**Kick-off: optical inspection station for 200 mm wafers**

Our customers' process engineers check wafers between steps, by eye and under a microscope. Carrying single wafers by hand costs them scratches and particles. They need a station that takes wafers from open cassettes, shows them to one operator and puts each back in its own slot.

**Wafers and handling**
- 200 mm notched wafers, 0.725 mm thick, touched only on the back.
- Two open 25-slot cassettes: pitch 6.35 mm, first slot 25.4 mm above the seat, 2.2 kg full. Every slot must be reached.
- 100 wafers an hour, not counting viewing time.
- A power or vacuum failure must not let a wafer fall or slide.

**Viewing**
- By eye: under a bright spot, spinning, and tilted at least 15° each way.
- By reflected-light microscope: every point of the wafer, from 50x or less to 800x or more, with at least four powers ready to use.
- The image must stay steady while people walk past.

**Room**
- At most 1,550 mm wide, and 1,300 mm deep with a cassette being loaded.
- At most 450 kg, rolled into place on its own wheels.
- One 120 V, 60 Hz outlet on a 10 A circuit, and house vacuum at -70 kPa. There is no compressed air.
- The ceiling's clean downflow must reach the wafers.

**Operator**
- Controls and eyepieces are used from a desk that stands 300 N of leaning on its front edge.
- No powered part within reach may press on a finger with more than 140 N, the limit in ISO/TS 15066.

**Business**
- 40 stations a year.
- Build cost at most 60,000 dollars each, parts and labour.

Processes and suppliers are open. Please come back with a layout, the main choices with their numbers, and a verdict on each point above.

The designer's answer:

**Where the wafer goes**

At 100 wafers an hour I have 36 s for each, so several wafers must be on the move at once. The stops are two cassettes, a spindle for viewing by eye, an aligner that finds notch and centre, and the microscope stage.

A single wafer robot in the middle could serve them all. But it would take a large share of 60,000 dollars, and it moves one wafer at a time. I use short single-axis movers instead: a blade for each cassette, a traverse hand, a turn arm and two exchange arms. Most are steppers with lead screws on one size of rail, so motor, bracket, block and nut repeat. With no compressed air, every drive is electric.

The plan follows from the width. The macro spindle and the aligner lie 270 mm apart on the turn arm. Side by side they would make the cabinet 1,385 + 270 = 1,655 mm wide, over the 1,550 allowed. So the aligner goes behind the macro spindle, and the cabinet becomes an L: 1,015 mm deep at the cassettes and 730 at the microscope, with the desk in the notch.

Wafers change hands by height. Their backs lie 260 mm above the deck on the blade, 265 on the turn arm, 286 and 294.5 on the exchange hands and 306 in focus. Three bought servo slides with 50 mm stroke do the handovers in between; the elevators do those at the cassettes, and the focus drive those at the stage.

There are two exchange arms because one could not swap. It would need an empty aligner to put the old wafer on, and the next wafer could not be aligned meanwhile. Each arm's stroke takes 228 / 160 = 1.4 s. Their hands are 32 mm wide and pass through a 40 mm slot in the chuck.

**Cassettes**

The operator lays a cassette on a tilter and swings it upright by hand. Motorised loaders would do the same for more money, so the cost aim decides this. The tilter is past centre at both ends, and damper hinges slow it.

The elevator must bring slot 25 to the blade. That slot starts 345 + 25.4 + 24 x 6.35 = 522.8 mm above the deck, so it comes down 262.8, and 3 more to set the wafer on the blade. The travel down is 268.

Between two wafers there is 6.35 - 0.725 = 5.6 mm. The blade is 2.5 thick there and leaves 3.1. A 0.055 kg wafer on 130 mm of it bends it by about 0.2 mm.

The lift weighs 50 to 75 N. A slip clutch in the motor pulley lets it drive down with only 65 N, so a finger under it should meet at most 65 + 75 = 140 N.

**Holding on**

Each holder has its own latching valve, which stays as it is without power. The chuck's line also passes a plain solenoid valve beside the stage, which does not latch. A check valve and a reservoir stand behind the supply. An exchange hand's pocket is about 600 mm², which at 70 kPa holds 42 N against a wafer of 0.5 N.

**A steady image**

Everything that touches a wafer stands on one floating deck, about 200 kg on six rubber isolators rated at 60 kg each. The monitor and desk stay on the frame, so that leaning shakes the optics less.

I consider a granite deck. At 100 mm thick, 0.94 m² weighs 253 kg and takes the station to about 565 kg, over the 450 allowed. A welded tube frame under a 10 mm aluminium plate weighs about 56.

The stage has a 50 mm base of cast tooling plate, ball screws and paired rails. It travels at least 100 mm each way from centre on both axes. Focus uses a lead of 0.5 mm and a 0.9° motor: 0.5 / 400 = 1.25 µm a step, microstepped.

The microscope sits on a portal over the stage. Milled from solid aluminium, the portal would start as a 210 x 620 x 295 block of 104 kg and mostly become chips. I cast it in grey iron with 12 mm walls. At 40 a year a foam pattern serves, with no permanent tooling. Only feet and pads are milled.

The nosepiece takes five objectives and is driven through 20:88 gears. A printed nylon cover lies round and under them, because they run above the wafer.

**Frame, desk and skins**

The frame is welded S235 tube: six 60 mm posts on levelling feet, with four castors of 250 kg beside them. The holes that join frame and deck are drilled after welding, from one template, because welding moves the tubes.

For the desk I put 300 N on the front edge, all over one arm. The lever to its upright is about 370 mm and the 30 x 40 x 2 tube has a section modulus of 2,950 mm³, so the stress is 38 MPa.

Panels are folded 1.2 mm steel that lift off their keepers. One screw each, reached from inside, locks and earths them. The top stays open for the downflow.

**Making 40 a year**

Nothing here pays for a mould or press tool. Sheet is laser cut and folded, with inside bends of one thickness. Brackets, beds and carriages are milled from 6061, with inside corners that a cutter can leave. Parts that touch a wafer are hard-anodised aluminium or PEEK. Motors, screws, rails, slides, optics, supplies and valves are bought.

**Putting it together**

1. Weld, drill and coat the frame and deck. Fit feet, castors and keepers.
2. Fit electrics and valves in the lower frame while it is open.
3. Set the deck on its isolators.
4. Bolt on the modules, each built on the bench: loader, traverse, feeders, station, stage with portal, exchange bridge, elevators.
5. Add microscope, monitor and desk. Lay the last cables and hoses; the others go in along with their modules. Teach the handover heights.
6. Hang the panels.

**Check against the brief**

- **Width and depth:** met. 1,385 mm over the panel pulls, 1,408 once the ports are moved apart, and 1,172 from the rear pulls to the knob of a swung-out tilter.
- **Mass and wheels:** met by estimate, 370 kg on castors good for 1,000.
- **Supply:** not shown yet. 820 W / 120 V = 6.8 A at a power factor of 1, but below 0.68 it passes 10 A; the bought supplies' power factors must be worked in. Vacuum is the house's -70 kPa.
- **Slots:** met, all 25 in both cassettes, with about 2 mm of travel left.
- **Back contact only:** met at every holder.
- **100 wafers an hour:** to be tested.
- **Tilt and spin:** met, 20° each way and endless. The bright spot comes from a 150 W fibre light; its brightness on the wafer is to be tested.
- **Every point of the wafer:** met, but only while both exchange arms are near the aligner.
- **Powers:** met, 25x to 1000x with five objectives and 10x eyepieces.
- **Steady image:** to be tested.
- **Power or vacuum failure:** valves and reservoir are there; the holding time is to be tested, and so is the chuck, which may lose its grip when the power goes. The valve beside the stage must latch too.
- **Downflow:** the top is open, but bench and portal cover much of the wafer on the stage; the flow there is to be tested.
- **Desk:** to be tested. The arm sees 38 MPa, but the 1.5 mm top overhangs the body by 52 mm and has only the arm rest to spread the load.
- **Eyepieces at the desk:** not shown. They end about 1,400 mm above the floor, and a seat for that height must still leave thigh room under the desk, at 745. If it can't, the eyepieces must come lower.
- **140 N on a finger:** to be tested at the elevators, where the sum comes to just 140 N and hangs on the slip clutch's tolerance. The clutch must slip at 45 N on the way down, for 45 + 75 = 120 N, if tests show that the lift still runs. Met at the handler's 60 N slides, which hold with 75, and at its lifts, which hold with 63 and carry far less than the 77 N left. The macro tilt's 2.5 N m passes 140 N within 18 mm of its axis; whether a finger gets in there must be worked out. Missed at the stage, whose x and y screws push with 150 N and hold with 188. The focus holds with 125, plus the weight it carries. The motors of all three must run on 60% current, so that x and y hold with 0.6 x 188 = 113 N and the focus with 75 plus that weight; these forces and the stage's pace are then to be tested.
- **Cost:** not costed, so the 60,000 dollars are unproven; parts and labour must be priced before release. Hand-swung tilters, repeated screw drives and the foam-cast portal serve it.

I accept some weak spots, but none that can hurt someone. The two elevators pass with a 2 mm gap that can pinch and has no guard. The ports must move 23 mm further apart to leave the 25 mm a finger needs, which makes the cabinet 1,385 + 23 = 1,408 mm wide. None of the changes I ask for here is in the model that follows yet, and all of them hold up its release. The only emergency-off button is on the console. A second must go beside the cassettes. The exchange arms' hangers stand in the stage's plane, so only the controller's interlocks keep them apart. Turn seats and exchange hands grip near the wafer's edge. Moving cables hang in tied loops without chains. From 400 mm behind the desk's front edge the knee room is only 600 mm high, which is low for sitting close. This stays open: it must be worked out with the seat, and the rail there moved back, with the isolators and deck beam on it, if knees meet it. It can't be raised alone, as the deck stands 30 mm above it. The lamp house's temperature is still to be measured. It is within reach and needs a vented guard that doesn't choke its cooling.

design.py (build123d, millimetres) builds the pieces and their assembly, and ends with product, the parts list, where each made piece names the folder of its shop programs. Part 1 of 8:

FILE: design.py
"""Optical inspection station for 200 mm wafers: two cassette ports, wafer handler, macro station and microscope.

x runs along the rear panels toward the microscope, y from the rear face toward the operator. Tubes, turned parts and
bought parts are built on their own axes, the plates of a module from that module's datum on the deck.
"""
import math
from collections import defaultdict
from dataclasses import dataclass, replace
from itertools import combinations

from build123d import *


WIDTH, DEPTH, FRONT = 1380, 730, 1015  # DEPTH at the microscope, FRONT at the loader
STEP_X = 642  # where the front steps back behind the desk
KNEE_X, KNEE_Y, APRON_Z = 780, 650, 604  # the knee room is open at the floor
PANEL_Z = (68, 1058)
GUARD, GUARD_WALL, GUARD_CORNER, GUARD_TOP = 20, 1.5, 2, 1090
DECK_Z = 750
DESK_Z, NOTCH_Z, DESK_CHEEK_Z = 745, 737, 727  # undersides of the desk, of its notch in the front panel and of its end cheek

# The wafer's path. Heights are those of its back, above the deck.
WAFER_D, WAFER_T = 200, 0.725
PORT_X = {"A": 416, "B": 168}
CASSETTE_Y = 815
STATION_X, TURN_Y, TURN_R = 672, 430, 135
MACRO_Y, ALIGNER_Y = TURN_Y + TURN_R, TURN_Y - TURN_R
PARK_X = (PORT_X["A"] + PORT_X["B"]) / 2
OPTIC_X, OPTIC_Y = 1050, 340
LOAD_X = 900  # the stage meets the exchange arms here
BLADE_Z, HAND_Z, HEAD_Z, SEAT_Z = 260, 253, 259, 265  # the turn arm's wafer passes 4 over a blade's and 4 under the lowered chuck
OUTER_HAND_Z, INNER_HAND_Z, FOCUS_Z = 286, 294.5, 306

OVERRUN = 2
ELEVATOR_TRAVEL = (-268, OVERRUN)  # 25 slots at 6.35, the first 25.4 above the seat
FEEDER_TRAVEL = (-OVERRUN, CASSETTE_Y - MACRO_Y + OVERRUN)
TRAVERSE_TRAVEL = (PORT_X["B"] - PARK_X - OVERRUN, STATION_X - PARK_X + OVERRUN)
LIFTS, LIFT_STROKE = ("hand lift", "macro lift", "aligner lift"), 50
ARM_STROKE, INNER_ARM_OUT = LOAD_X - STATION_X, 110
OUTER_TRAVEL = (-OVERRUN, ARM_STROKE + OVERRUN)
INNER_TRAVEL = tuple(end - INNER_ARM_OUT for end in OUTER_TRAVEL)
STAGE_X_TRAVEL = (LOAD_X - OPTIC_X - OVERRUN, WAFER_D / 2 + OVERRUN)
STAGE_Y_TRAVEL = (-WAFER_D / 2 - OVERRUN, WAFER_D / 2 + OVERRUN)
FOCUS_TRAVEL = (-28, OVERRUN)
MACRO_TILT, TILTER_SWING = 20, 90

SHEET, BACKLASH = 1.2, 0.08
EDGE_BREAK, SHORT_EDGE = 0.3, 15  # the chamfer on cut edges that hands meet, and the length under which an edge needs none
PITCH = {2.5: 0.45, 3: 0.5, 4: 0.7, 5: 0.8, 6: 1, 8: 1.25, 10: 1.5}
CLEARANCE = {2.5: 2.9, 3: 3.4, 3.5: 3.9, 4: 4.5, 5: 5.5, 6: 6.6, 8: 9, 10: 11}
CAP_HEAD = {2.5: 4.5, 3: 5.5, 3.5: 8, 4: 7, 5: 8.5, 6: 10, 8: 13}
HEX_KEY = {2.5: 2, 3: 2.5, 4: 3, 5: 4, 6: 5, 8: 6}

X, Y, Z = Vector(1, 0, 0), Vector(0, 1, 0), Vector(0, 0, 1)
ORIGIN, HERE = (0, 0, 0), Location()
ADD, CUT, KEEP = Mode.ADD, Mode.SUBTRACT, Mode.INTERSECT


# ---------------------------------------------------------------- Features

def about(centre, size):
    return centre - size / 2, centre + size / 2


def both(half):
    return -half, half


def mid(span):
    return sum(span) / 2


def grid(xs, ys, zs):
    """Every point with one of these x, y and z; each is a number or several."""
    xs, ys, zs = ([v] if isinstance(v, (int, float)) else v for v in (xs, ys, zs))
    return [(x, y, z) for x in xs for y in ys for z in zs]


def polar(radius, angle, centre=(0, 0)):
    return centre[0] + radius * math.cos(math.radians(angle)), centre[1] + radius * math.sin(math.radians(angle))


def facing(origin, z_dir, x_dir=None):
    return Location(Plane(origin=origin, x_dir=x_dir, z_dir=z_dir))


def point_in(at, point):
    return (at * Pos(*point)).position


def way_in(at, way):
    return point_in(at, way) - at.position


def block(x, y, z, mode=ADD):
    """A box between two x, two y and two z."""
    with Locations((mid(x), mid(y), mid(z))):
        Box(abs(x[1] - x[0]), abs(y[1] - y[0]), abs(z[1] - z[0]), mode=mode)


def rod(starts, way, d, length, mode=ADD):
    """A cylinder from one point, or from each of a list."""
    with Locations(*[facing(p, way) for p in (starts if isinstance(starts, list) else [starts])]):
        Cylinder(d / 2, length, align=(Align.CENTER, Align.CENTER, Align.MIN), mode=mode)


def bore(starts, way, d, depth):
    rod(starts, way, d, depth, CUT)


def across(axis, span):
    """The sketch plane square to an axis; its u and v are the other two axes in the order x, y, z."""
    return {"x": Plane.YZ.offset(span[0]), "y": Plane.XZ.offset(-span[1]), "z": Plane.XY.offset(span[0])}[axis]


def prism(axis, outline, span, mode=ADD):
    """An outline of (u, v) or (u, v, corner radius), drawn out along an axis."""
    with BuildSketch(across(axis, span)) as section:
        Polygon(*[corner[:2] for corner in outline], align=None)
        for u, v, radius in (corner for corner in outline if len(corner) == 3):
            fillet(section.vertices().sort_by_distance((u, v, 0))[0], radius)
    extrude(section.sketch, span[1] - span[0], dir=across(axis, span).z_dir, mode=mode)


def slab(axis, u, v, span, radius, mode=ADD):
    """A rectangle with round corners, drawn out along an axis."""
    prism(axis, [(u[0], v[0], radius), (u[1], v[0], radius), (u[1], v[1], radius), (u[0], v[1], radius)], span, mode)


def turned(profile, mode=ADD):
    """A profile of (radius, z) or (radius, z, corner radius), revolved about z."""
    with BuildSketch(Plane.XZ) as section:
        Polygon(*[corner[:2] for corner in profile], align=None)
        for r, z, radius in (corner for corner in profile if len(corner) == 3):
            fillet(section.vertices().sort_by_distance((r, z, 0))[0], radius)
    revolve(section.sketch, Axis.Z, mode=mode)


def hexagon(flats, z, mode=ADD):
    prism("z", [polar(flats / math.sqrt(3), angle) for angle in range(0, 360, 60)], z, mode)


def band(outer, inner, z, mode=ADD):
    """The strip between two arcs, each through three points."""
    with BuildSketch(Plane.XY.offset(z[0])) as plan:
        with BuildLine():
            ThreePointArc(*outer)
            Line(outer[2], inner[2])
            ThreePointArc(*inner[::-1])
            Line(inner[0], outer[0])
        make_face()
    extrude(plan.sketch, z[1] - z[0], dir=Z, mode=mode)


def sector(radii, angles, z, centre=(0, 0), mode=ADD):
    band(*[[polar(r, a, centre) for a in (angles[0], mid(angles), angles[1])] for r in radii[::-1]], z, mode)


def arc_slot(radius, angles, width, z, mode=ADD):
    with BuildSketch(Plane.XY.offset(z[0])) as plan:
        SlotArc(Edge.make_three_point_arc(*[polar(radius, a) for a in (angles[0], mid(angles), angles[1])]), width)
    extrude(plan.sketch, z[1] - z[0], dir=Z, mode=mode)


def bent_slot(path, width, z, mode=ADD):
    with BuildSketch(Plane.XY.offset(min(z))) as plan:
        for start, finish in zip(path, path[1:]):
            SlotCenterPoint((Vector(*start) + Vector(*finish)) / 2, finish, width)
    extrude(plan.sketch, abs(z[1] - z[0]), dir=Z, mode=mode)


def round_inside(part, radius, axis=Axis.Z):
    """A cutter's radius in the inside corners that run along an axis."""
    def is_inside_corner(edge):
        at = facing(edge @ 0.5, axis.direction)
        return sum(part.part.is_inside(point_in(at, (*polar(0.1, a), 0))) for a in range(7, 360, 20)) > 9

    fillet([edge for edge in part.edges().filter_by(axis) if is_inside_corner(edge)], radius)


def folded(axis, line, t, span):
    """Sheet to the left of a line with square corners, bent to an inside radius of one thickness."""
    points = [Vector(*p) for p in line]
    left = [Z.cross(b - a).normalized() for a, b in zip(points, points[1:])]
    near, far = [line[0]], [tuple(points[0] + left[0] * t)[:2]]
    for point, before, after in zip(points[1:], left, left[1:]):
        outside = before.cross(after).Z > 0
        near.append((point.X, point.Y, 2 * t if outside else t))
        far.append((*tuple(point + (before + after) * t)[:2], t if outside else 2 * t))
    prism(axis, [*near, line[-1], tuple(points[-1] + left[-1] * t)[:2], *far[::-1]], span)


def pan(x, y, rim, t):
    """A sheet with its outer face on z = 0 and four flanges that reach z = rim."""
    relief, turn = 2 * t + 0.3, 1 if rim > 0 else -1
    for axis, (a, b), (c, d) in (("x", y, x), ("y", x, y)):
        folded(axis, [(a, rim), (a, 0), (b, 0), (b, rim)][::turn], t, (c + relief, d - relief))


def break_edges(part, t):
    """Chamfers both sides of a sheet's cut outline; no hand meets the edges that face each other across a corner's gap."""
    openings = [edge for face in part.faces() for wire in face.inner_wires() for edge in wire.edges()]
    cut_faces = [face for face in part.faces().filter_by(GeomType.PLANE) if 2 * face.area < t * face.outer_wire().length]
    outline = [edge for face in cut_faces for edge in face.edges() if edge.length > SHORT_EDGE and edge not in openings]
    in_gaps = [edge for a, b in combinations(outline, 2) if 1.5 * t < (a.center() - b.center()).length < 2 * t for edge in (a, b)]
    chamfer([edge for edge in outline if edge not in in_gaps], EDGE_BREAK)


def spur_gear(module, teeth, z):
    """Involute teeth of 20 degrees, the first on +x."""
    pitch = module * teeth / 2
    base, root, tip = pitch * math.cos(math.radians(20)), pitch - 1.25 * module, pitch + module

    def involute(r):
        angle = math.acos(min(base / r, 1))
        return math.degrees(math.tan(angle) - angle)

    def flank(tooth, side):
        half = 90 / teeth - math.degrees(BACKLASH / 2 / pitch) + involute(pitch)
        return [polar(r, 360 * tooth / teeth + side * (half - involute(r))) for r in (root, pitch, tip)]

    with BuildSketch(Plane.XY.offset(z[0])) as plan:
        with BuildLine():
            add([edge for k in range(teeth) for edge in (
                Edge.make_three_point_arc(*flank(k, -1)), Edge.make_line(flank(k, -1)[2], flank(k, 1)[2]),
                Edge.make_three_point_arc(*flank(k, 1)[::-1]), Edge.make_line(flank(k, 1)[0], flank(k + 1, -1)[0]))])
        make_face()
    extrude(plan.sketch, z[1] - z[0], dir=Z)


@dataclass
class Screws:
    """Like screws: `heads` lie on the outer face, `way` points out of it, `grip` is the thickness clamped, `sink` the counterbore."""
    d: float
    length: float
    heads: list
    way: Vector
    grip: float
    sink: float = 0
    kind: str = "Cap screw"

    @property
    def piece(self):
        return f"{self.kind} {'' if self.kind == 'Tapping screw' else 'M'}{self.d:g}x{self.length:g}"

    def at_depth(self, depth):
        return [Vector(*head) - self.way * depth for head in self.heads]

    def moved(self, at):
        return replace(self, heads=[point_in(at, head) for head in self.heads], way=way_in(at, self.way))

    def seen_from(self, at):
        return self.moved(at.inverse())


def tapping(heads, way, grip, sink=0):
    return Screws(3.5, 9.5, heads, way, grip, sink, "Tapping screw")


def buttons(d, length, heads, way, grip):
    return Screws(d, length, heads, way, grip, kind="Button screw")


def grub(d, length, head, way, sink=0):
    return Screws(d, length, [head], way, 0, sink, "Set screw")


def anchor(at, out):
    """The screw of a tie saddle that stands on this point."""
    return buttons(3, 6, [Vector(*at) + out * 1.5], out, 1.5)


def clear(*sets):
    """Clearance holes and counterbores in the piece that the screws clamp."""
    for s in sets:
        bore(s.at_depth(0), -s.way, CLEARANCE[s.d], s.grip)
        if s.sink:
            bore(s.at_depth(0), -s.way, CAP_HEAD[s.d] + (0.5 if s.d < 4 else 1), s.sink)


def tap(*sets, depth=None):
    """Tapped holes, to four pitches past the tip unless a depth is given; pilot holes for tapping screws."""
    for s in sets:
        reach = s.sink + s.length - s.grip
        if s.kind == "Tapping screw":
            bore(s.at_depth(s.grip), -s.way, 2.8, reach)
        else:
            bore(s.at_depth(s.grip), -s.way, s.d, depth or reach + 4 * PITCH[s.d])


def threads(*sets, depth):
    """The tapped holes of a bought unit, as product lists them."""
    return [thread(s.d, PITCH[s.d], mouth, end) for s in sets for mouth, end in zip(s.at_depth(s.grip), s.at_depth(s.grip + depth))]


def tie_slots(ties, span):
    """Two slots in a sheet for each cable tie of {name: (x, y, the bundle's way, its height)}."""
    for x, y, along, _ in ties.values():
        with Locations(facing((x, y, 0), Z, along)):
            for side in both(6):
                block(both(3), about(side, 3), span, CUT)


def thread(d, pitch, start, end, male=False):
    return {"male": male, "d": d, "pitch": pitch, "from": listed(start), "to": listed(end)}


def listed(vector):
    return [round(v, 6) + 0 for v in vector]


# ---------------------------------------------------------------- The record of the assembly

places = defaultdict(list)  # piece: the place of each copy
bodies = defaultdict(list, frame=[])
holds, earth_points, tips = {}, {}, {}  # by name: where cables are tied or gripped, where earth wires end, where hoses and sensor leads end
order, joins, joints, stops, couples, followers, springs, drives, tools, flows = ([] for _ in range(10))


class Group:
    """A sub-assembly. Fitting a piece records its place, its body and its step in the order, all from the group's datum."""

    def __init__(self, name, datum=HERE, body="frame"):
        self.name, self.datum, self.body, self.steps = name, datum, body, []

    def point(self, point):
        return listed(point_in(self.datum, point))

    def way(self, way):
        return listed(way_in(self.datum, way))

    def copy(self, piece, at, body=None):
        places[piece].append(self.datum * at)
        bodies[body or self.body].append(f"{piece}-{len(places[piece])}")
        return bodies[body or self.body][-1]

    def step(self, names, way, travel, **more):
        """`way` is the side that they come from, or a list of moves from their place outward."""
        route = {"path": [self.way(move) for move in way]} if isinstance(way, list) else {"from": self.way(way), "travel": travel}
        self.steps.append({"put": names, **(more or (route if self.steps else {}))})
        return names

    def put(self, piece, at=HERE, way=Z, travel=60, body=None, **more):
        """One copy, or one at each of a list of places."""
        names = self.step([self.copy(piece, a, body) for a in (at if isinstance(at, list) else [at])], way, travel, **more)
        return names if isinstance(at, list) else names[0]

    def unit(self, parts, way=Z, travel=60):
        """The parts of one bought unit, each (piece, place) or (piece, place, body)."""
        return self.step([self.copy(*part) for part in parts], way, travel)

    def fasten(self, *sets, body=None, beyond=()):
        """`beyond`: further moves outward, for screws that are brought in round something."""
        for s in sets:
            travel = s.length + s.sink + 2
            names = self.put(s.piece, [facing(p, s.way) for p in s.at_depth(s.sink)], [s.way * travel, *beyond] if beyond else s.way, travel, body)
        return names

    def mount(self, group, way=Z, travel=60):
        order.append({"group": group.name, "steps": group.steps})
        self.step([f"@{group.name}"], way, travel)

    def joint(self, name, kind, on, at, axis, travel=None, **more):
        """The body that a joint moves has the joint's name."""
        joints.append({"name": name, "type": kind, "on": on, "moves": name, "at": self.point(at), "axis": self.way(axis),
                       **({"range": list(travel)} if travel else {}), **more})

    def tool(self, on, at, kg):
        tools.append({"on": on, "at": self.point(at), "payload_kg": kg})

    def tie_mount(self, name, on, at, out, along, body=None, rise=9, beyond=()):
        mount = self.put("Tie mount", facing(at, out, along), [out * 20, *beyond] if beyond else out, 20, body)
        join("glue", mount, on)
        tie(name, mount, self.point(Vector(*at) + out * rise), self.way(along))

    def tie_saddle(self, name, screw, along, body=None, rise=9):
        """Loops that move are tied to screwed saddles."""
        at = screw.at_depth(screw.grip)[0]
        tie(name, self.put("Tie saddle", facing(at, screw.way, along), screw.way, 20, body), self.point(at + screw.way * rise), self.way(along))
        self.fasten(screw, body=body)

    def earth_stud(self, name, on, at, out, along):
        """A weld stud, left bare of paint; its nut clamps a ring terminal whose wire leaves `along`."""
        stud = self.put("Earth stud", facing(at, out), out, 20)
        join("weld", stud, on)
        earth_points[name] = stud, self.datum * facing(at, out, along)

    def earth_nut(self, name):
        at = self.datum.inverse() * earth_points[name][1]
        self.put("Earth nut", at * Pos(0, 0, STUD_FLANGE + RING_T), way_in(at, Z), 16)

    def sensor(self, piece, d, at, nut_depth, through=20):
        """A threaded barrel whose face is at `at`, locked by a nut that bears `nut_depth` behind it."""
        copy = self.put(piece, at, way_in(at, -Z), nut_depth + through)
        self.put(f"Sensor nut M{d}", at * Pos(0, 0, -nut_depth), way_in(at, Z), nut_depth + 2)
        return copy

    def barb(self, name, at, piece="Hose barb", body=None, feeds=None):
        """A hose fitting in the M5 hole at `at`; `feeds` is the suction port at the far end of its passage."""
        tips[name] = self.put(piece, at, way_in(at, Z), 10, body), self.datum * at * BARB_TIPS[piece]
        if feeds:
            flows.append({"of": "air", "bar": -0.7, "in": listed(point_in(tips[name][1], -Z)), "out": self.point(feeds), "bore": 0.8})


def tie(name, on, at, along):
    holds[name] = {"tie": on, "at": listed(at), "along": listed(along)}


def slot_ties(on, at, ties):
    for name, (x, y, along, height) in ties.items():
        tie(name, on, point_in(at, (x, y, height)), way_in(at, along))


def join(how, copies, to):
    joins.extend([copy, to, how] for copy in (copies if isinstance(copies, list) else [copies]))


def stop(joint, at, *between):
    stops.append({"joint": joint, "at": at, "between": list(between)})


def drive(joint, by, rated, speed, brake=False):
    """The peak is the holding figure, a quarter over the running one."""
    drives.append({"joint": joint, "by": list(by), "rated": rated, "peak": 1.25 * rated, "speed": speed, "brake": brake})


# ---------------------------------------------------------------- Standard parts

def make_cap_screw(d, length):
    with BuildPart() as part:
        turned([(0, -length), (0.38 * d, -length), (d / 2, 0.12 * d - length), (d / 2, 0), (CAP_HEAD[d] / 2, 0), (CAP_HEAD[d] / 2, d), (0, d)])
        hexagon(HEX_KEY[d], (0.45 * d, d), CUT)
    return part.part


def make_button_screw(d, length):
    with BuildPart() as part:
        turned([(0, -length), (0.38 * d, -length), (d / 2, 0.12 * d - length), (d / 2, 0), (0.95 * d, 0), (0.86 * d, 0.22 * d), (0.4 * d, 0.55 * d), (0, 0.55 * d)])
        hexagon(0.62 * d, (0.2 * d, d), CUT)
    return part.part


def make_tapping_screw(d, length):
    with BuildPart() as part:
        turned([(0, -length), (0.1 * d, -length), (d / 2, 0.8 * d - length), (d / 2, 0), (0.95 * d, 0), (0.95 * d, 0.48 * d), (0.64 * d, 0.83 * d), (0, 0.83 * d)])
        for x, y in ((0.45, 0.1), (0.1, 0.45)):
            block(both(x * d), both(y * d), (0.4 * d, d), CUT)
    return part.part


def make_set_screw(d, length):
    with BuildPart() as part:
        turned([(0, -length), (0.38 * d, -length), (d / 2, 0.12 * d - length), (d / 2, 0), (0, 0)])
        hexagon(d / 2, (-1.9, 0), CUT)
    return part.part


def make_hex_screw(d, length):
    with BuildPart() as part:
        turned([(0, -length), (0.44 * d, -length), (d / 2, 0.06 * d - length), (d / 2, 0), (0, 0)])
        hexagon(1.6 * d, (0, 0.64 * d))
    return part.part


def nut(d, flats, height):
    with BuildPart() as part:
        hexagon(flats, (0, height))
        bore(ORIGIN, Z, d, height)
    return part.part


def ring(outer, inner, height):
    with BuildPart() as part:
        rod(ORIGIN, Z, outer, height)
        bore(ORIGIN, Z, inner, height)
    return part.part


def dowel(d, length):
    with BuildPart() as part:
        rod(ORIGIN, Z, d, length)
        chamfer(part.edges().filter_by(GeomType.CIRCLE), d / 10)
    return part.part


def make_thin_nut_m8():
    return nut(8, 13, 4)


def make_lock_nut_m8():
    with BuildPart() as part:
        add(nut(8, 13, 6.8))
        turned([(4, 6.8), (6.1, 6.8), (5.2, 9.2), (4, 9.2)])
    return part.part


def make_nut_m16():
    return nut(16, 24, NUT_M16_H)


def make_nut_m10():
    return nut(10, 16, NUT_M10_H)


def make_earth_nut():
    """Its captive washer's teeth bite into the ring terminal."""
    with BuildPart() as part:
        rod(ORIGIN, Z, 10, 0.6)
        with PolarLocations(5, 10):
            Box(2, 1.2, 2, mode=CUT)
        hexagon(8, (0.6, 4.6))
        bore(ORIGIN, Z, 5, 4.6)
    return part.part


STANDOFF, STANDOFF_D = 8, 4.2
NUT_M10_H, NUT_M16_H = 8.4, 14.8
STUD_FLANGE, STUD_L, RING_T = 0.8, 12, 0.8
SENSOR_L, SHORT_SENSOR_L = 50, 30


def make_earth_stud():
    with BuildPart() as part:
        turned([(0, 0), (3.25, 0), (3.25, STUD_FLANGE), (2.5, STUD_FLANGE), (2.5, STUD_L - 0.5), (2, STUD_L), (0, STUD_L)])
    return part.part


def barrel_sensor(d, length):
    """Its face is on z = 0; the cable leaves the other end."""
    with BuildPart() as part:
        turned([(0, -length), (0.4 * d, -length), (0.4 * d, 3 - length), (d / 2, 3 - length), (d / 2, -1), (0.4 * d, -1), (0.4 * d, 0), (0, 0)])
    return part.part


def make_elevator_home_sensor():
    return barrel_sensor(8, SENSOR_L)


def make_slide_home_sensor():
    return barrel_sensor(8, SHORT_SENSOR_L)


def make_tilter_sensor():
    return barrel_sensor(8, SHORT_SENSOR_L)


def make_cassette_sensor():
    return barrel_sensor(12, SENSOR_L)


def make_sensor_nut_m12():
    return nut(12, 17, 4)


def make_standoff():
    return ring(STANDOFF_D, 3, STANDOFF)


def make_bearing_608_inner():
    return ring(12.5, 8, 7)


def make_bearing_608_outer():
    return ring(22, 12.6, 7)


def make_bearing_626_inner():
    return ring(10.2, 6, 6)


def make_bearing_626_outer():
    return ring(19, 10.3, 6)


def make_bearing_685_inner():
    return ring(6.9, 5, BEARING_685_W)


def make_bearing_685_outer():
    return ring(11, 7, BEARING_685_W)


def fit_bearing(group, size, at, inner_body, outer_body, way, travel=60):
    return group.unit([(f"Bearing {size} inner", at, inner_body), (f"Bearing {size} outer", at, outer_body)], way, travel)


# ---------------------------------------------------------------- Guides, screw drives, lift slides and spindles

RAIL_W, RAIL_H, RAIL_PITCH = 15, 10, 40  # size 15 miniature profile rail
BLOCK_L, BLOCK_W, BLOCK_H = 42, 32, 16
BLOCK_HOLES = Screws(3, 4, grid(both(10), both(12.5), BLOCK_H), Z, 0)
STOP_D, STOP_H, STOP_STUD = 10, 14, (3, 6)  # a bumper, and its M3 stud
PILLAR_D = 30
MOTOR, MOTOR_L, MOTOR_PILOT = 42, 34, 22  # NEMA 17
MOTOR_HOLES = Screws(3, 4, grid(both(15.5), both(15.5), 0), Z, 0)
SCREW_D, SCREW_HEIGHT, BRACKET_T = 8, 23, 10
JOURNAL, SEAT_685_D, BEARING_685_W = (4.99, 7), 10.99, 5  # a screw's turned end, diameter and length, floats in its bearing
NUT_D, NUT_FLANGE = 14, 4
HOME_RISE = 9.5  # a home sensor's face over the bed; the nut's lug passes 1.5 above it
HOME_THREAD_L, HOME_WELL_D = 10, 18
NUT_SCREWS = Screws(3, 10, grid(both(10.5), 0, -NUT_FLANGE), -Z, NUT_FLANGE)
BRACKET_SCREWS = Screws(4, 14, grid(both(27.5), 8 - SCREW_HEIGHT, BRACKET_T / 2), Y, 8)
STEADY_SCREWS = Screws(4, 14, grid(both(14), 8 - SCREW_HEIGHT, BRACKET_T / 2), Y, 8)
SLIDE_W, SLIDE_H, SLIDE_L = 44, 32, 110
SLIDE_BACK = Screws(4, 6, grid(both(14), 0, (15, 50)), -Y, 0)
SLIDE_FACE = Screws(4, 6, grid(both(14), SLIDE_H, 85), Y, 0)
SLIDE_END = Screws(4, 6, grid(both(8), SLIDE_H / 2, SLIDE_L), Z, 0)
SPINDLE_L, SPINDLE_RISE, SPINDLE_NECK = 62, 30, 10  # the housing's length; from its top to the wafer; the neck's diameter
SPINDLE_BEARINGS_Z, SPINDLE_SEALS_Z, SPINDLE_PORT_Z = (-7, -34), (-12, -22), -17
SPINDLE_MOTOR_AT, SPINDLE_MOTOR_L = Pos(0, 0, -SPINDLE_L), 24
SPINDLE_SIDE = Screws(4, 6, grid(MOTOR / 2, both(7), SPINDLE_PORT_Z), X, 0)
SPINDLE_GRUB = grub(3, 5, (10, 0, 16), X, 0.5)
SPINDLE_D, SEAT_608_D, SEAL_GROOVE = 8.004, 21.99, (6, 2)  # k5 and M7 for the 608 bearings; the O-rings' groove, diameter and width
# The upper bearing stands on a bored shoulder. The lower one slides in its bore, and a wave spring under the web presses it on the spindle's circlip.
SPINDLE_SLIP_D, SLIP_608_D, BEARING_RELIEF_D = 7.99, 22.01, 18
WAVE_SPRING, WAVE_SPRING_T, WAVES, PRELOAD_H = (21.5, 17), 0.3, 3, 1.6  # 2.8 high when free; 50 N/mm give 60 N, within 10 over the tolerances
CIRCLIP_T, CIRCLIP_GROOVE = 0.8, ((SPINDLE_BEARINGS_Z[1] - 0.8, SPINDLE_BEARINGS_Z[1] + 0.1), 7.6)  # DIN 471; the groove's span and diameter
SPINDLE_WEB_Z = (SPINDLE_BEARINGS_Z[1] + 7 + PRELOAD_H, SPINDLE_BEARINGS_Z[0] - 2)
SLEEVE_D, SLEEVE_TIGHT, SLEEVE_HEAD, SLEEVE_BORE = 14, 0.03, (16, 1.5), 8.7  # the O-rings run in it, squeezed 10%
SLEEVE_GROOVE = about(SPINDLE_PORT_Z, 4), 12  # its span and diameter
SEAL_PORT_D, SEAL_LEAD = 1.2, (0.4, 1)  # a port is narrower than the cord that passes it; a bore's lead-in, across and along
SPINDLE_END_Z, COUPLING_Z = -45, -55.5
GEARED_MOTOR_L = 40
# Turn arm and chuck are bolted on a flange, which pilots them.
FLANGE_D, FLANGE_Z, FLANGED_T = 30, (18, 23), 8
FLANGE_SCREWS = Screws(3, 8, [(*polar(12.5, a), SPINDLE_RISE) for a in range(45, 360, 90)], Z, SPINDLE_RISE - FLANGE_Z[1], 3.5)
FACE_SEAL_H = 1.2
FACE_SEAL_AT = Pos(0, 0, FLANGE_Z[1] + FACE_SEAL_H / 2)
# The turn arm's second seat gets its vacuum through a collar round the spindle's neck.
COLLAR_D, COLLAR_H, COLLAR_BORE, COLLAR_GROOVE_D = 54, 14, 18.7, 16
COLLAR_SEALS_Z, SIDE_PASSAGE, SIDE_PASSAGE_D = (4, 11), (0, -6.3), 2
COLLAR_PORT_AT = facing((-MOTOR / 2, 0, mid(COLLAR_SEALS_Z)), -X)
COLLAR_SCREWS = Screws(3, 16, grid(0, both(18), COLLAR_H), Z, COLLAR_H, 4)
CHANNEL_W, CHANNEL_H, STRIP_W, STRIP_T = 3.5, 0.9, 8, 0.5  # a milled vacuum channel, and the strip that is bonded over it
LAND_H = 0.3  # only the land round a suction groove touches the wafer
ELBOW_RISE, LONG_ELBOW_RISE = 6, 35
BARB_TIPS = {"Hose barb": Pos(0, 0, 9), "Elbow barb": facing((11, 0, ELBOW_RISE), X), "Long elbow barb": facing((11, 0, LONG_ELBOW_RISE), X)}


def into(holes, grip, sink=0):
    """Screws through a plate into a unit's tapped holes."""
    return replace(holes, length=holes.length + grip - sink, heads=holes.at_depth(-grip), grip=grip, sink=sink)


def stop_studs(points):
    return Screws(*STOP_STUD, points, Z, 0)


SPINDLE_MOTOR_SCREWS = into(MOTOR_HOLES, SPINDLE_L, 31).moved(SPINDLE_MOTOR_AT)


@dataclass
class Guide:
    """A profile rail. `at` lies on its seat under the middle of the carriage, x along the rail, z up from the seat."""
    name: str
    at: Location
    travel: tuple
    blocks: tuple = (0,)
    stopped: bool = True  # of two rails side by side, one has the end stops

    @property
    def ends(self):
        return self.travel[0] + self.blocks[0] - BLOCK_L / 2, self.travel[1] + self.blocks[-1] + BLOCK_L / 2

    @property
    def length(self):
        return self.ends[1] - self.ends[0]

    @property
    def rail_screws(self):
        gaps = int((self.length - 12) // RAIL_PITCH)
        return Screws(3, 12, grid([mid(self.ends) + (k - gaps / 2) * RAIL_PITCH for k in range(gaps + 1)], 0, RAIL_H), Z, RAIL_H, 4.5)

    @property
    def stop_points(self):
        return grid((self.ends[0] - STOP_D / 2, self.ends[1] + STOP_D / 2), 0, 0)

    @property
    def seat_screws(self):
        return [self.rail_screws.moved(self.at)] + [stop_studs(self.stop_points).moved(self.at)] * self.stopped

    def carriage_screws(self, grip, sink=4):
        one = into(BLOCK_HOLES, grip, sink)
        return replace(one, heads=[head + X * x for x in self.blocks for head in one.heads]).moved(self.at)

    def make_rail(self):
        with BuildPart() as part:
            block(self.ends, both(RAIL_W / 2), (0, RAIL_H))
            for y in both(RAIL_W / 2):
                block(self.ends, about(y, 2), (6, 8), CUT)  # raceways
            clear(self.rail_screws)
        return part.part

    def fit(self, group, joint):
        up = way_in(self.at, Z)
        _, *blocks = group.unit([(f"{self.name} rail", self.at), *[("Guide block", self.at * Pos(x, 0, 0), joint) for x in self.blocks]], up)
        screws, covered, aside = self.rail_screws, [], {}
        for name, x in zip(blocks, self.blocks):  # each block is run aside for the screws under it
            reach = BLOCK_L / 2 + 4
            under = [head for head in screws.heads if abs(head[0] - x) < reach]
            back, ahead = under[0][0] - reach - x, under[-1][0] + reach - x
            aside[name] = group.way(way_in(self.at, X) * (back if x <= 0 and back >= self.travel[0] else ahead))
            covered += under
        group.fasten(replace(screws, heads=[head for head in screws.heads if head not in covered]).moved(self.at), replace(screws, heads=covered).moved(self.at))
        group.steps[-1]["aside"] = aside
        if self.stopped:
            bumpers = group.put("Bumper", [self.at * Pos(*p) for p in self.stop_points], up)
            group.joint(joint, "slide", group.body, self.at.position, way_in(self.at, X), self.travel)
            stop(joint, self.travel[0], blocks[0], bumpers[0])
            stop(joint, self.travel[1], blocks[-1], bumpers[1])


@dataclass
class ScrewDrive:
    """A stepper whose shaft is the screw. `at` lies on the motor's face, z along the screw, y away from the bed."""
    name: str
    at: Location
    length: float
    nut: float  # from the motor to the face of the carriage
    home: float  # from the motor to the home sensor
    lead: float
    newtons: float
    speed: float
    steadied: bool = True

    @property
    def steady_at(self):
        return self.at * Pos(0, 0, self.length - BRACKET_T - 1)

    @property
    def seat_screws(self):
        return [BRACKET_SCREWS.moved(self.at)] + [STEADY_SCREWS.moved(self.steady_at)] * self.steadied

    @property
    def nut_screws(self):
        return NUT_SCREWS.moved(self.at * Pos(0, 0, self.nut))

    @property
    def home_at(self):
        return self.at * facing((0, HOME_RISE - SCREW_HEIGHT, self.home), Y)

    def cut_home_seat(self, bed):
        """M8 x 1; a thick bed is opened out behind the thread."""
        bore(point_in(self.home_at, Z * -HOME_RISE), way_in(self.home_at, -Z), 8, bed)
        if bed > 15:
            bore(point_in(self.home_at, Z * -(HOME_RISE + HOME_THREAD_L)), way_in(self.home_at, -Z), HOME_WELL_D, bed)

    def fit_home(self, group, joint, bed=20):
        tips[f"{joint} home"] = group.sensor("Slide home sensor", 8, self.home_at, HOME_RISE, bed), group.datum * self.home_at * facing(Z * -SHORT_SENSOR_L, -Z)

    def cut_nut_seat(self, depth):
        bore(point_in(self.at, (0, 0, self.nut)), way_in(self.at, Z), NUT_D + 0.1, depth)
        tap(self.nut_screws)

    def make_screw(self):
        with BuildPart() as part:
            rod((0, 0, -20), Z, SCREW_D, self.length + 20 - JOURNAL[1] * self.steadied)
            if self.steadied:
                rod(Z * self.length, -Z, *JOURNAL)
            levels = part.edges().filter_by(GeomType.CIRCLE).group_by(Axis.Z)
            chamfer(levels[0] + levels[-1], 0.5)
        return part.part

    def fit(self, group, joint):
        """The motor is bolted to its bracket, and its screw is run into the nut on the carriage."""
        along, up, rotor = way_in(self.at, Z), way_in(self.at, Y), f"{joint} screw"
        kit = Group(f"{joint} drive", group.datum * self.at, group.body)
        case, screw = kit.unit([(f"{self.name} motor", HERE), (f"{self.name} screw", HERE, rotor)])
        kit.put("Motor bracket", HERE, Z, self.length + 5)
        kit.fasten(into(MOTOR_HOLES, BRACKET_T, 4))
        nut_copy = group.put(f"{self.name} nut", self.at * Pos(0, 0, self.nut), -along, 20, joint)
        group.fasten(self.nut_screws, body=joint)
        group.mount(kit, -along, self.length + 10)
        if self.steadied:
            steady = Group(f"{joint} steady", group.datum * self.steady_at, group.body)
            housing = steady.put("Screw steady")
            join("press", fit_bearing(steady, 685, Pos(0, 0, BRACKET_T - BEARING_685_W), rotor, group.body, Z)[1], housing)
            group.mount(steady, [along * 14, up * 60])
        group.fasten(*self.seat_screws)
        kit.joint(rotor, "hinge", group.body, ORIGIN, Z)
        couples.append({"follows": rotor, "drive": joint, "ratio": 360 / self.lead, "between": [screw, nut_copy], "unit": True})
        drive(joint, (case, screw), self.newtons, self.speed)


def make_guide_block():
    with BuildPart() as part:
        block(both(BLOCK_L / 2), both(BLOCK_W / 2), (4, BLOCK_H))
        block(both(BLOCK_L / 2), both(RAIL_W / 2 + 0.05), (4, RAIL_H + 0.05), CUT)
        for y in both(RAIL_W / 2):
            block(both(BLOCK_L / 2), about(y, 1.9), (6.05, 7.95))  # ball rows
        tap(BLOCK_HOLES, depth=5)
    return part.part


def make_bumper():
    with BuildPart() as part:
        rod(ORIGIN, Z, STOP_D, STOP_H)
        rod(ORIGIN, -Z, *STOP_STUD)
    return part.part


def stepper(length, side, pilot, shaft, holes):
    """A motor's case: face on z = 0, with its pilot and its laminations between the end bells."""
    with BuildPart() as part:
        block(both(side / 2), both(side / 2), (-length, 0))
        chamfer(part.edges().filter_by(Axis.Z), side / 14)
        for x, y, _ in grid(both(side / 2), both(side / 2), 0):
            block(about(x, side / 5), about(y, side / 5), (7 - length, -9), CUT)
        rod(ORIGIN, Z, pilot - 0.04, 2)
        bore((0, 0, -20.1), Z, shaft + 0.1, 23)
        tap(holes, depth=holes.length + 1)
    return part.part


def motor_shaft(d, length):
    with BuildPart() as part:
        rod((0, 0, -20), Z, d, length + 20)
        block((d / 2 - 0.5, d), both(d), (4, length), CUT)
    return part.part


def make_screw_motor():
    return stepper(MOTOR_L, MOTOR, MOTOR_PILOT, SCREW_D, MOTOR_HOLES)


def make_screw_nut():
    with BuildPart() as part:
        rod(ORIGIN, -Z, 27, NUT_FLANGE)
        block(both(14), both(9), (-NUT_FLANGE, 0), KEEP)
        rod(ORIGIN, Z, NUT_D, 12)
        bore((0, 0, -NUT_FLANGE), Z, SCREW_D + 0.1, 16)
        clear(NUT_SCREWS)
    return part.part


def make_motor_bracket():
    foot, ear = -SCREW_HEIGHT, 8 - SCREW_HEIGHT
    with BuildPart() as part:
        prism("z", [(-33, foot), (33, foot), (33, ear), (21, ear, 3), (21, 21, 3), (-21, 21, 3), (-21, ear, 3), (-33, ear)], (0, BRACKET_T))
        bore(ORIGIN, Z, MOTOR_PILOT, BRACKET_T)
        clear(into(MOTOR_HOLES, BRACKET_T, 4), BRACKET_SCREWS)
    return part.part


def make_screw_steady():
    """Holds the sealed ball bearing of a screw's free end."""
    foot, ear = -SCREW_HEIGHT, 8 - SCREW_HEIGHT
    with BuildPart() as part:
        prism("z", [(-19, foot), (19, foot), (19, ear), (8, ear, 2.5), (8, 9, 5), (-8, 9, 5), (-8, ear, 2.5), (-19, ear)], (0, BRACKET_T))
        bore(ORIGIN, Z, SCREW_D + 1.5, BRACKET_T)
        bore(Z * BRACKET_T, -Z, SEAT_685_D, BEARING_685_W)
        clear(STEADY_SCREWS)
    return part.part


def make_lift_slide_body():
    with BuildPart() as part:
        block(both(SLIDE_W / 2), (0, 20), (0, SLIDE_L - 10))
        prism("z", [(-6, 20), (6, 20), (9, 25), (-9, 25)], (0, SLIDE_L - 10))
        bore((0, 10, 30), Z, 12.1, LIFT_STROKE + 10)
        bore((0, 10, 30), Z, 6.1, SLIDE_L)
        tap(SLIDE_BACK, depth=7)
    return part.part


def make_lift_slide_table():
    with BuildPart() as part:
        block(both(SLIDE_W / 2), (20.5, SLIDE_H), (0, SLIDE_L))
        prism("z", [(-6.1, 20), (6.1, 20), (9.2, 25.1), (-9.2, 25.1)], (0, SLIDE_L - 10), CUT)
        block(both(SLIDE_W / 2), (1, SLIDE_H), (SLIDE_L - 10, SLIDE_L))
        rod((0, 10, 32), Z, 12, 8)
        rod((0, 10, 32), Z, 6, SLIDE_L - 40)
        tap(SLIDE_FACE, SLIDE_END, depth=7)
    return part.part


def fit_lift_slide(group, joint, at, side):
    """A servo slide: it creeps up to each handover height and waits there until the taker's vacuum is made and the giver's is let go."""
    kit = Group(joint, group.datum * at, group.body)
    parts = kit.unit([("Lift slide body", HERE), ("Lift slide table", HERE, joint)])
    tips[joint] = parts[0], kit.datum * facing(side * SLIDE_W / 2 + Vector(0, 10, 31), side)
    group.mount(kit, way_in(at, Y))
    group.fasten(into(SLIDE_BACK, 10).moved(at))
    group.joint(joint, "slide", group.body, point_in(at, (0, 22, SLIDE_L / 2)), Z, (0, LIFT_STROKE))
    for end in (0, LIFT_STROKE):
        stop(joint, end, *parts[::-1])
    drive(joint, parts, 50, 50)  # 0.032 N m at 3000 rpm, lead 1


def spindle_case():
    """A web between the two bearing bores holds the seal sleeve; the lower bore also takes the motor's pilot."""
    slab("z", both(MOTOR / 2), both(MOTOR / 2), (-SPINDLE_L, 0), 3)
    for d, floor in ((SEAT_608_D, SPINDLE_BEARINGS_Z[0]), (BEARING_RELIEF_D, SPINDLE_WEB_Z[1]), (SLEEVE_D, SPINDLE_WEB_Z[0])):
        bore(ORIGIN, -Z, d, -floor)
    bore(Z * SPINDLE_WEB_Z[0], -Z, SLIP_608_D, SPINDLE_L)
    bore((-MOTOR / 2, 0, SPINDLE_PORT_Z), X, 5, 6)  # M5 vacuum port
    bore((-MOTOR / 2, 0, SPINDLE_PORT_Z), X, 2.8, MOTOR / 2)
    bore((-MOTOR / 2, 0, COUPLING_Z + 10), X, 15, MOTOR / 2)  # for the coupling's key
    clear(SPINDLE_MOTOR_SCREWS)


def make_spindle_housing():
    with BuildPart() as part:
        spindle_case()
        tap(SPINDLE_SIDE, COLLAR_SCREWS)
    return part.part


def seal_bore(d, span):
    (low, high), r, (flare, lead) = span, d / 2, SEAL_LEAD
    turned([(0, low), (r + flare, low), (r, low + lead), (r, high - lead), (r + flare, high), (0, high)], CUT)


def make_seal_sleeve():
    """Pressed dry into the housing's web, up to its head; its groove meets the vacuum port at any angle."""
    (low, high), ((start, end), root), (head, head_h), r = SPINDLE_WEB_Z, SLEEVE_GROOVE, SLEEVE_HEAD, (SLEEVE_D + SLEEVE_TIGHT) / 2
    with BuildPart() as part:
        turned([(0, low), (r - 0.5, low), (r, low + 0.5), (r, high), (head / 2, high), (head / 2, high + head_h), (0, high + head_h)])
        turned([(root / 2, start), (head, start), (head, end), (root / 2, end)], CUT)
        seal_bore(SLEEVE_BORE, (low, high + head_h))
        bore(Z * SPINDLE_PORT_Z, -X, SEAL_PORT_D, head)
    return part.part


def make_seal_collar():
    port = COLLAR_PORT_AT.position
    with BuildPart() as part:
        rod(ORIGIN, Z, COLLAR_D, COLLAR_H)
        block((-COLLAR_D, port.X), both(COLLAR_D), (0, COLLAR_H), CUT)
        seal_bore(COLLAR_BORE, (0, COLLAR_H))
        bore(port, X, 5, 6)  # M5
        bore(port, X, SEAL_PORT_D, MOTOR / 2)
        bore([(p.X, p.Y, 0) for p in SPINDLE_MOTOR_SCREWS.at_depth(0)], Z, 6, COLLAR_H)  # the motor's screws pass
        clear(COLLAR_SCREWS)
    return part.part


def spindle_shaft(nose):
    """Vacuum enters between the two O-rings and rises through the bore. `nose` is the profile above the bearing's shoulder."""
    shaft, slip, (root, width), top = SPINDLE_D / 2, SPINDLE_SLIP_D / 2, SEAL_GROOVE, nose[-1][1]
    foot, seat = SPINDLE_END_Z, SPINDLE_BEARINGS_Z[0]
    turned([(0, foot + 2.2), (1.27, foot), (3.5, foot), (slip, foot + 1), (slip, seat - 3), (shaft, seat - 1), (shaft, 0), (5.5, 0), *nose])
    for (low, high), d in (CIRCLIP_GROOVE, *[(about(z, width), root) for z in SPINDLE_SEALS_Z]):
        turned([(d / 2, low), (5, low), (5, high), (d / 2, high)], CUT)
    bore((0, 0, top), -Z, 3.7, top - SPINDLE_PORT_Z + 1)
    bore((-5, 0, SPINDLE_PORT_Z), X, 1.5, 10)


def make_spindle():
    top, neck = SPINDLE_RISE - 6, SPINDLE_NECK / 2 - 0.01
    with BuildPart() as part:
        spindle_shaft([(5.5, 3), (neck, 3), (neck, top - 0.5), (4.5, top), (0, top)])
        block((4.5, 6), both(4), (12, 20), CUT)
    return part.part


def flanged_shaft():
    neck, rim, (low, top) = COLLAR_BORE / 2 - 0.15, FLANGE_D / 2 - 0.02, FLANGE_Z
    spindle_shaft([(5.5, 1), (neck, 1), (neck, low), (rim, low), (rim, top), (0, top)])
    tap(FLANGE_SCREWS, depth=top - low)


def make_chuck_spindle():
    with BuildPart() as part:
        flanged_shaft()
    return part.part


def make_turn_spindle():
    port, root = mid(COLLAR_SEALS_Z), COLLAR_GROOVE_D / 2
    with BuildPart() as part:
        flanged_shaft()
        for low, high in (about(z, SEAL_GROOVE[1]) for z in COLLAR_SEALS_Z):
            turned([(root, low), (COLLAR_BORE, low), (COLLAR_BORE, high), (root, high)], CUT)
        bore((*SIDE_PASSAGE, port - 1), Z, SIDE_PASSAGE_D, FLANGE_Z[1])
        bore((*SIDE_PASSAGE, port), -Y, SEAL_PORT_D, COLLAR_BORE)
    return part.part

def cut_flange_seat():
    """The flange's recess and the seat of the centre passage's O-ring."""
    bore(Z * FLANGE_Z[1], -Z, FLANGE_D, FLANGE_Z[1])
    bore(Z * FLANGE_Z[1], Z, 9, FACE_SEAL_H)
    bore(Z * FLANGE_Z[1], Z, 2.8, FLANGED_T)
    clear(FLANGE_SCREWS)


def make_wave_spring():
    swing = (PRELOAD_H + 0.1 - WAVE_SPRING_T) / 2
    rims = [Edge.make_spline([Vector(*polar(d / 2, a), swing * (1 + math.cos(math.radians(WAVES * a)))) for a in range(0, 360, 15)], periodic=True) for d in WAVE_SPRING]
    with BuildPart() as part:
        add(Solid.extrude(Face.make_surface_from_curves(*rims), Z * WAVE_SPRING_T))
    return part.part


def make_circlip():
    with BuildPart() as part:
        rod(X * -0.3, Z, 10, CIRCLIP_T)
        rod(grid(4.6, both(1.7), 0), Z, 2.6, CIRCLIP_T)
        bore(grid(4.7, both(1.7), 0), Z, 1.2, CIRCLIP_T)
        bore(ORIGIN, Z, CIRCLIP_GROOVE[1], CIRCLIP_T)
        block((0, 7), both(0.5), (0, CIRCLIP_T), CUT)
    return part.part


def make_o_ring():
    with BuildPart() as part:
        Torus(3.75, 0.75)
    return part.part


def make_large_o_ring():
    with BuildPart() as part:
        Torus(COLLAR_GROOVE_D / 2 + 0.75, 0.75)
    return part.part


def make_coupling():
    with BuildPart() as part:
        turned([(2.5, 0), (8, 0), (8, 20), (4, 20), (4, 10), (2.5, 10)])
    return part.part


def make_spindle_motor():
    return stepper(SPINDLE_MOTOR_L, MOTOR, MOTOR_PILOT, 5, MOTOR_HOLES)


def make_spindle_motor_shaft():
    return motor_shaft(5, 16)


def make_geared_motor():
    return stepper(GEARED_MOTOR_L, MOTOR, MOTOR_PILOT, 5, MOTOR_HOLES)


def make_hose_barb():
    with BuildPart() as part:
        turned([(0, -4), (2.5, -4), (2.5, 3), (1.3, 3), (1.3, 6), (1.7, 6), (1.2, 9), (0, 9)])
        hexagon(7, (0, 3))
        bore((0, 0, -4), Z, 1.8, 13)
    return part.part


def elbow_barb(rise):
    with BuildPart() as part:
        turned([(0, -4), (2.5, -4), (2.5, 0), (3.25, 0), (3.25, rise + 3), (0, rise + 3)])
        hexagon(7, (0, 3))
        rod((0, 0, rise), X, 2.6, 11)
        rod((8, 0, rise), X, 3.4, 1)
        bore((0, 0, -4), Z, 2, rise + 5.2)
        bore((0, 0, rise), X, 1.8, 11)
    return part.part


def make_elbow_barb():
    return elbow_barb(ELBOW_RISE)


def make_long_elbow_barb():
    return elbow_barb(LONG_ELBOW_RISE)


def cut_channel(path, face, inward=1):
    bent_slot(path, STRIP_W + 0.2, (face, face + inward * STRIP_T), CUT)
    bent_slot(path, CHANNEL_W, (face, face + inward * (STRIP_T + CHANNEL_H)), CUT)


def cover_strip(path, ports=()):
    with BuildPart() as part:
        bent_slot(path, STRIP_W, (0, STRIP_T))
        for x, y in ports:
            bore((x, y, 0), Z, 2.5, STRIP_T)
    return part.part


def suction_table(d, t, rings, reach):
    """A centre port feeds the ring grooves through one cross groove."""
    top = SPINDLE_RISE
    turned([(0, top - t), (d / 2 - 2, top - t), (d / 2, top - t + 2), (d / 2, top), (0, top)])
    for inner, outer in (about(r, CHANNEL_W) for r in rings):
        turned([(inner, top - 0.5), (outer, top - 0.5), (outer, top), (inner, top)], CUT)
    block(both(reach), both(CHANNEL_W / 2), (top - 0.5, top), CUT)


def make_spindle_head():
    with BuildPart() as part:
        suction_table(50, 6, (10, 20), 20)
        rod((0, 0, 10), Z, 20, SPINDLE_RISE - 14)
        bore((0, 0, 10), Z, SPINDLE_NECK, SPINDLE_RISE - 16)
        bore(Z * SPINDLE_RISE, -Z, 3, 7)
        tap(SPINDLE_GRUB)
    return part.part


def fit_head(group, joint, head, at=HERE):
    """A plain head is held by a set screw; the others are bolted on their spindle's flange, over an O-ring."""
    flanged = head != "Spindle head"
    if flanged:
        group.put("O ring", at * FACE_SEAL_AT, body=joint)
    table = group.put(head, at, body=joint)
    group.fasten((FLANGE_SCREWS if flanged else SPINDLE_GRUB).moved(at), body=joint)
    return table


def build_spindle(joint, datum, body, shaft="Spindle", case="Spindle housing", travel=None):
    """A vacuum spindle with its motor; the datum is on top of the housing. The two with a flange carry 0.003 kg m2 and are geared 30:1."""
    flanged, collared = shaft != "Spindle", shaft == "Turn spindle"
    rotor = Group(f"{joint} rotor", datum, joint)
    spindle = rotor.put(shaft)
    if collared:
        for z in COLLAR_SEALS_Z[::-1]:
            rotor.put("Large O ring", Pos(0, 0, z), -Z)
        rotor.put("Seal collar", HERE, -Z, 70, body)
    upper = fit_bearing(rotor, 608, Pos(0, 0, SPINDLE_BEARINGS_Z[0]), joint, body, -Z)
    for z in SPINDLE_SEALS_Z:
        rotor.put("O ring", Pos(0, 0, z), -Z)
    g = Group(f"{joint} spindle", datum, body)
    housing = g.put(case)
    join("press", g.put("Seal sleeve"), housing)
    g.mount(rotor)
    g.put("Wave spring", Pos(0, 0, SPINDLE_WEB_Z[0] - PRELOAD_H), -Z)
    fit_bearing(g, 608, Pos(0, 0, SPINDLE_BEARINGS_Z[1]), joint, body, -Z)
    join("snap", g.put("Circlip", Pos(0, 0, SPINDLE_BEARINGS_Z[1] - CIRCLIP_T), -Z, body=joint), spindle)  # pushed on with a tube
    coupling = g.put("Coupling", Pos(0, 0, COUPLING_Z), -Z, body=joint)
    kind = "Geared motor" if flanged else "Spindle motor"
    motor = g.unit([(kind, SPINDLE_MOTOR_AT), (f"{kind} shaft", SPINDLE_MOTOR_AT, joint)], -Z)
    g.fasten(SPINDLE_MOTOR_SCREWS)
    g.barb(joint, facing((-MOTOR / 2, 0, SPINDLE_PORT_Z), -X), feeds=(0, 0, SPINDLE_RISE - 3))
    if collared:
        g.fasten(COLLAR_SCREWS)
        g.barb("rear seat", COLLAR_PORT_AT, feeds=(*SIDE_PASSAGE, SPINDLE_RISE - 3))
        g.put("Large O ring", FACE_SEAL_AT, body=joint)
    join("press", upper[0], spindle)
    join("press", upper[1], housing)
    join("clamp", [spindle, motor[1]], coupling)
    g.joint(joint, "hinge", body, ORIGIN, Z, travel)
    drive(joint, motor, *((0.9, 120) if flanged else (0.12, 360)))
    return g


def pillar(height):
    """A round leg with an M6 hole in each end."""
    with BuildPart() as part:
        rod(ORIGIN, Z, PILLAR_D, height)
        chamfer(part.edges().filter_by(GeomType.CIRCLE), 0.5)
        bore(ORIGIN, Z, 6, 18)
        bore((0, 0, height), -Z, 6, 18)
    return part.part


DECK_T = 10
UNDER_DECK = (Y * 30, Z * -145, X * -600)  # out through the open left side


def from_below(points, d=6, length=20, grip=DECK_T):
    """Screws that come up through the deck plate."""
    return Screws(d, length, [(x, y, -DECK_T) for x, y, *_ in points], -Z, grip)


# ---------------------------------------------------------------- Frame and deck

@dataclass
class Tube:
    """Like lengths of rectangular tube, each given by the x, y and z spans that it fills."""
    axis: str
    wall: float
    boxes: list
    vented: bool = False  # welded shut at both ends

    def place(self, box):
        start = [span[0] if name == self.axis else mid(span) for name, span in zip("xyz", box)]
        return Pos(*start)

    @property
    def places(self):
        return [self.place(box) for box in self.boxes]

    @property
    def corner(self):
        return 2 * self.wall

    @property
    def length(self):
        start, finish = self.boxes[0]["xyz".index(self.axis)]
        return finish - start

    @property
    def half_section(self):
        return [(span[1] - span[0]) / 2 for name, span in zip("xyz", self.boxes[0]) if name != self.axis]

    def ends(self, side):
        """On the near (-1) or far (1) end of each length, z outward."""
        along, x_dir = {"x": (X, Y), "y": (Y, X), "z": (Z, X)}[self.axis]
        return [at * facing(along * self.length * (side > 0), along * side, x_dir) for at in self.places]

    def make(self, pilots=(), holes=()):
        length, (u, v) = self.length, self.half_section
        with BuildPart() as part:
            slab(self.axis, both(u), both(v), (0, length), self.corner)
            slab(self.axis, both(u - self.wall), both(v - self.wall), (0, length), self.corner - self.wall, CUT)
            if self.vented:
                bore(*{"x": ((VENT_AT, 0, -v), Z), "y": ((0, VENT_AT, -v), Z), "z": ((0, -v, 3 * VENT_AT), Y)}[self.axis], VENT_D, self.wall)
            tap(*[s.seen_from(self.places[0]) for s in pilots])
            clear(*[s.seen_from(self.places[0]) for s in holes])
        return part.part


VENT_D, VENT_AT = 4, 16
INSET = 20  # the frame lies this far behind the panels' faces
INNER_X, INNER_Y = (INSET, WIDTH - INSET), (INSET, FRONT - INSET)
SILL_Z, HIGH_SILL_Z, TOP_Z = (75, 115), (115, 155), (600, 640)
POST = 60
LEFT_X, MIDDLE_X, RIGHT_X, REAR_Y = 80, 690, 1254, 80  # centres of the posts
FRONT_Y, KNEE_POST_Y, FRONT_POST_X = INNER_Y[1] - POST / 2, KNEE_Y - POST / 2, 560
POSTS = [(LEFT_X, REAR_Y), (MIDDLE_X, REAR_Y), (RIGHT_X, REAR_Y), (LEFT_X, FRONT_Y), (FRONT_POST_X, FRONT_Y), (RIGHT_X, KNEE_POST_Y)]
LEFT, MIDDLE, RIGHT, REAR, FORE, KNEE = (about(c, POST) for c in (LEFT_X, MIDDLE_X, RIGHT_X, REAR_Y, FRONT_Y, KNEE_POST_Y))
REAR_SILL_Y, FRONT_SILL_Y, KNEE_SILL_Y = (INSET, REAR[0]), (FRONT_Y, FORE[1]), (KNEE_POST_Y, KNEE_Y)
MIDDLE_SILL_X, RIGHT_SILL_X, CROSS_SILL_Y = about(MIDDLE_X, 30), (INNER_X[1] - 30, INNER_X[1]), ((350, 380), (770, 800))
DESK_ARM_X, DESK_ARM_Z = (MIDDLE_X, 1320), (DESK_Z - 40, DESK_Z)
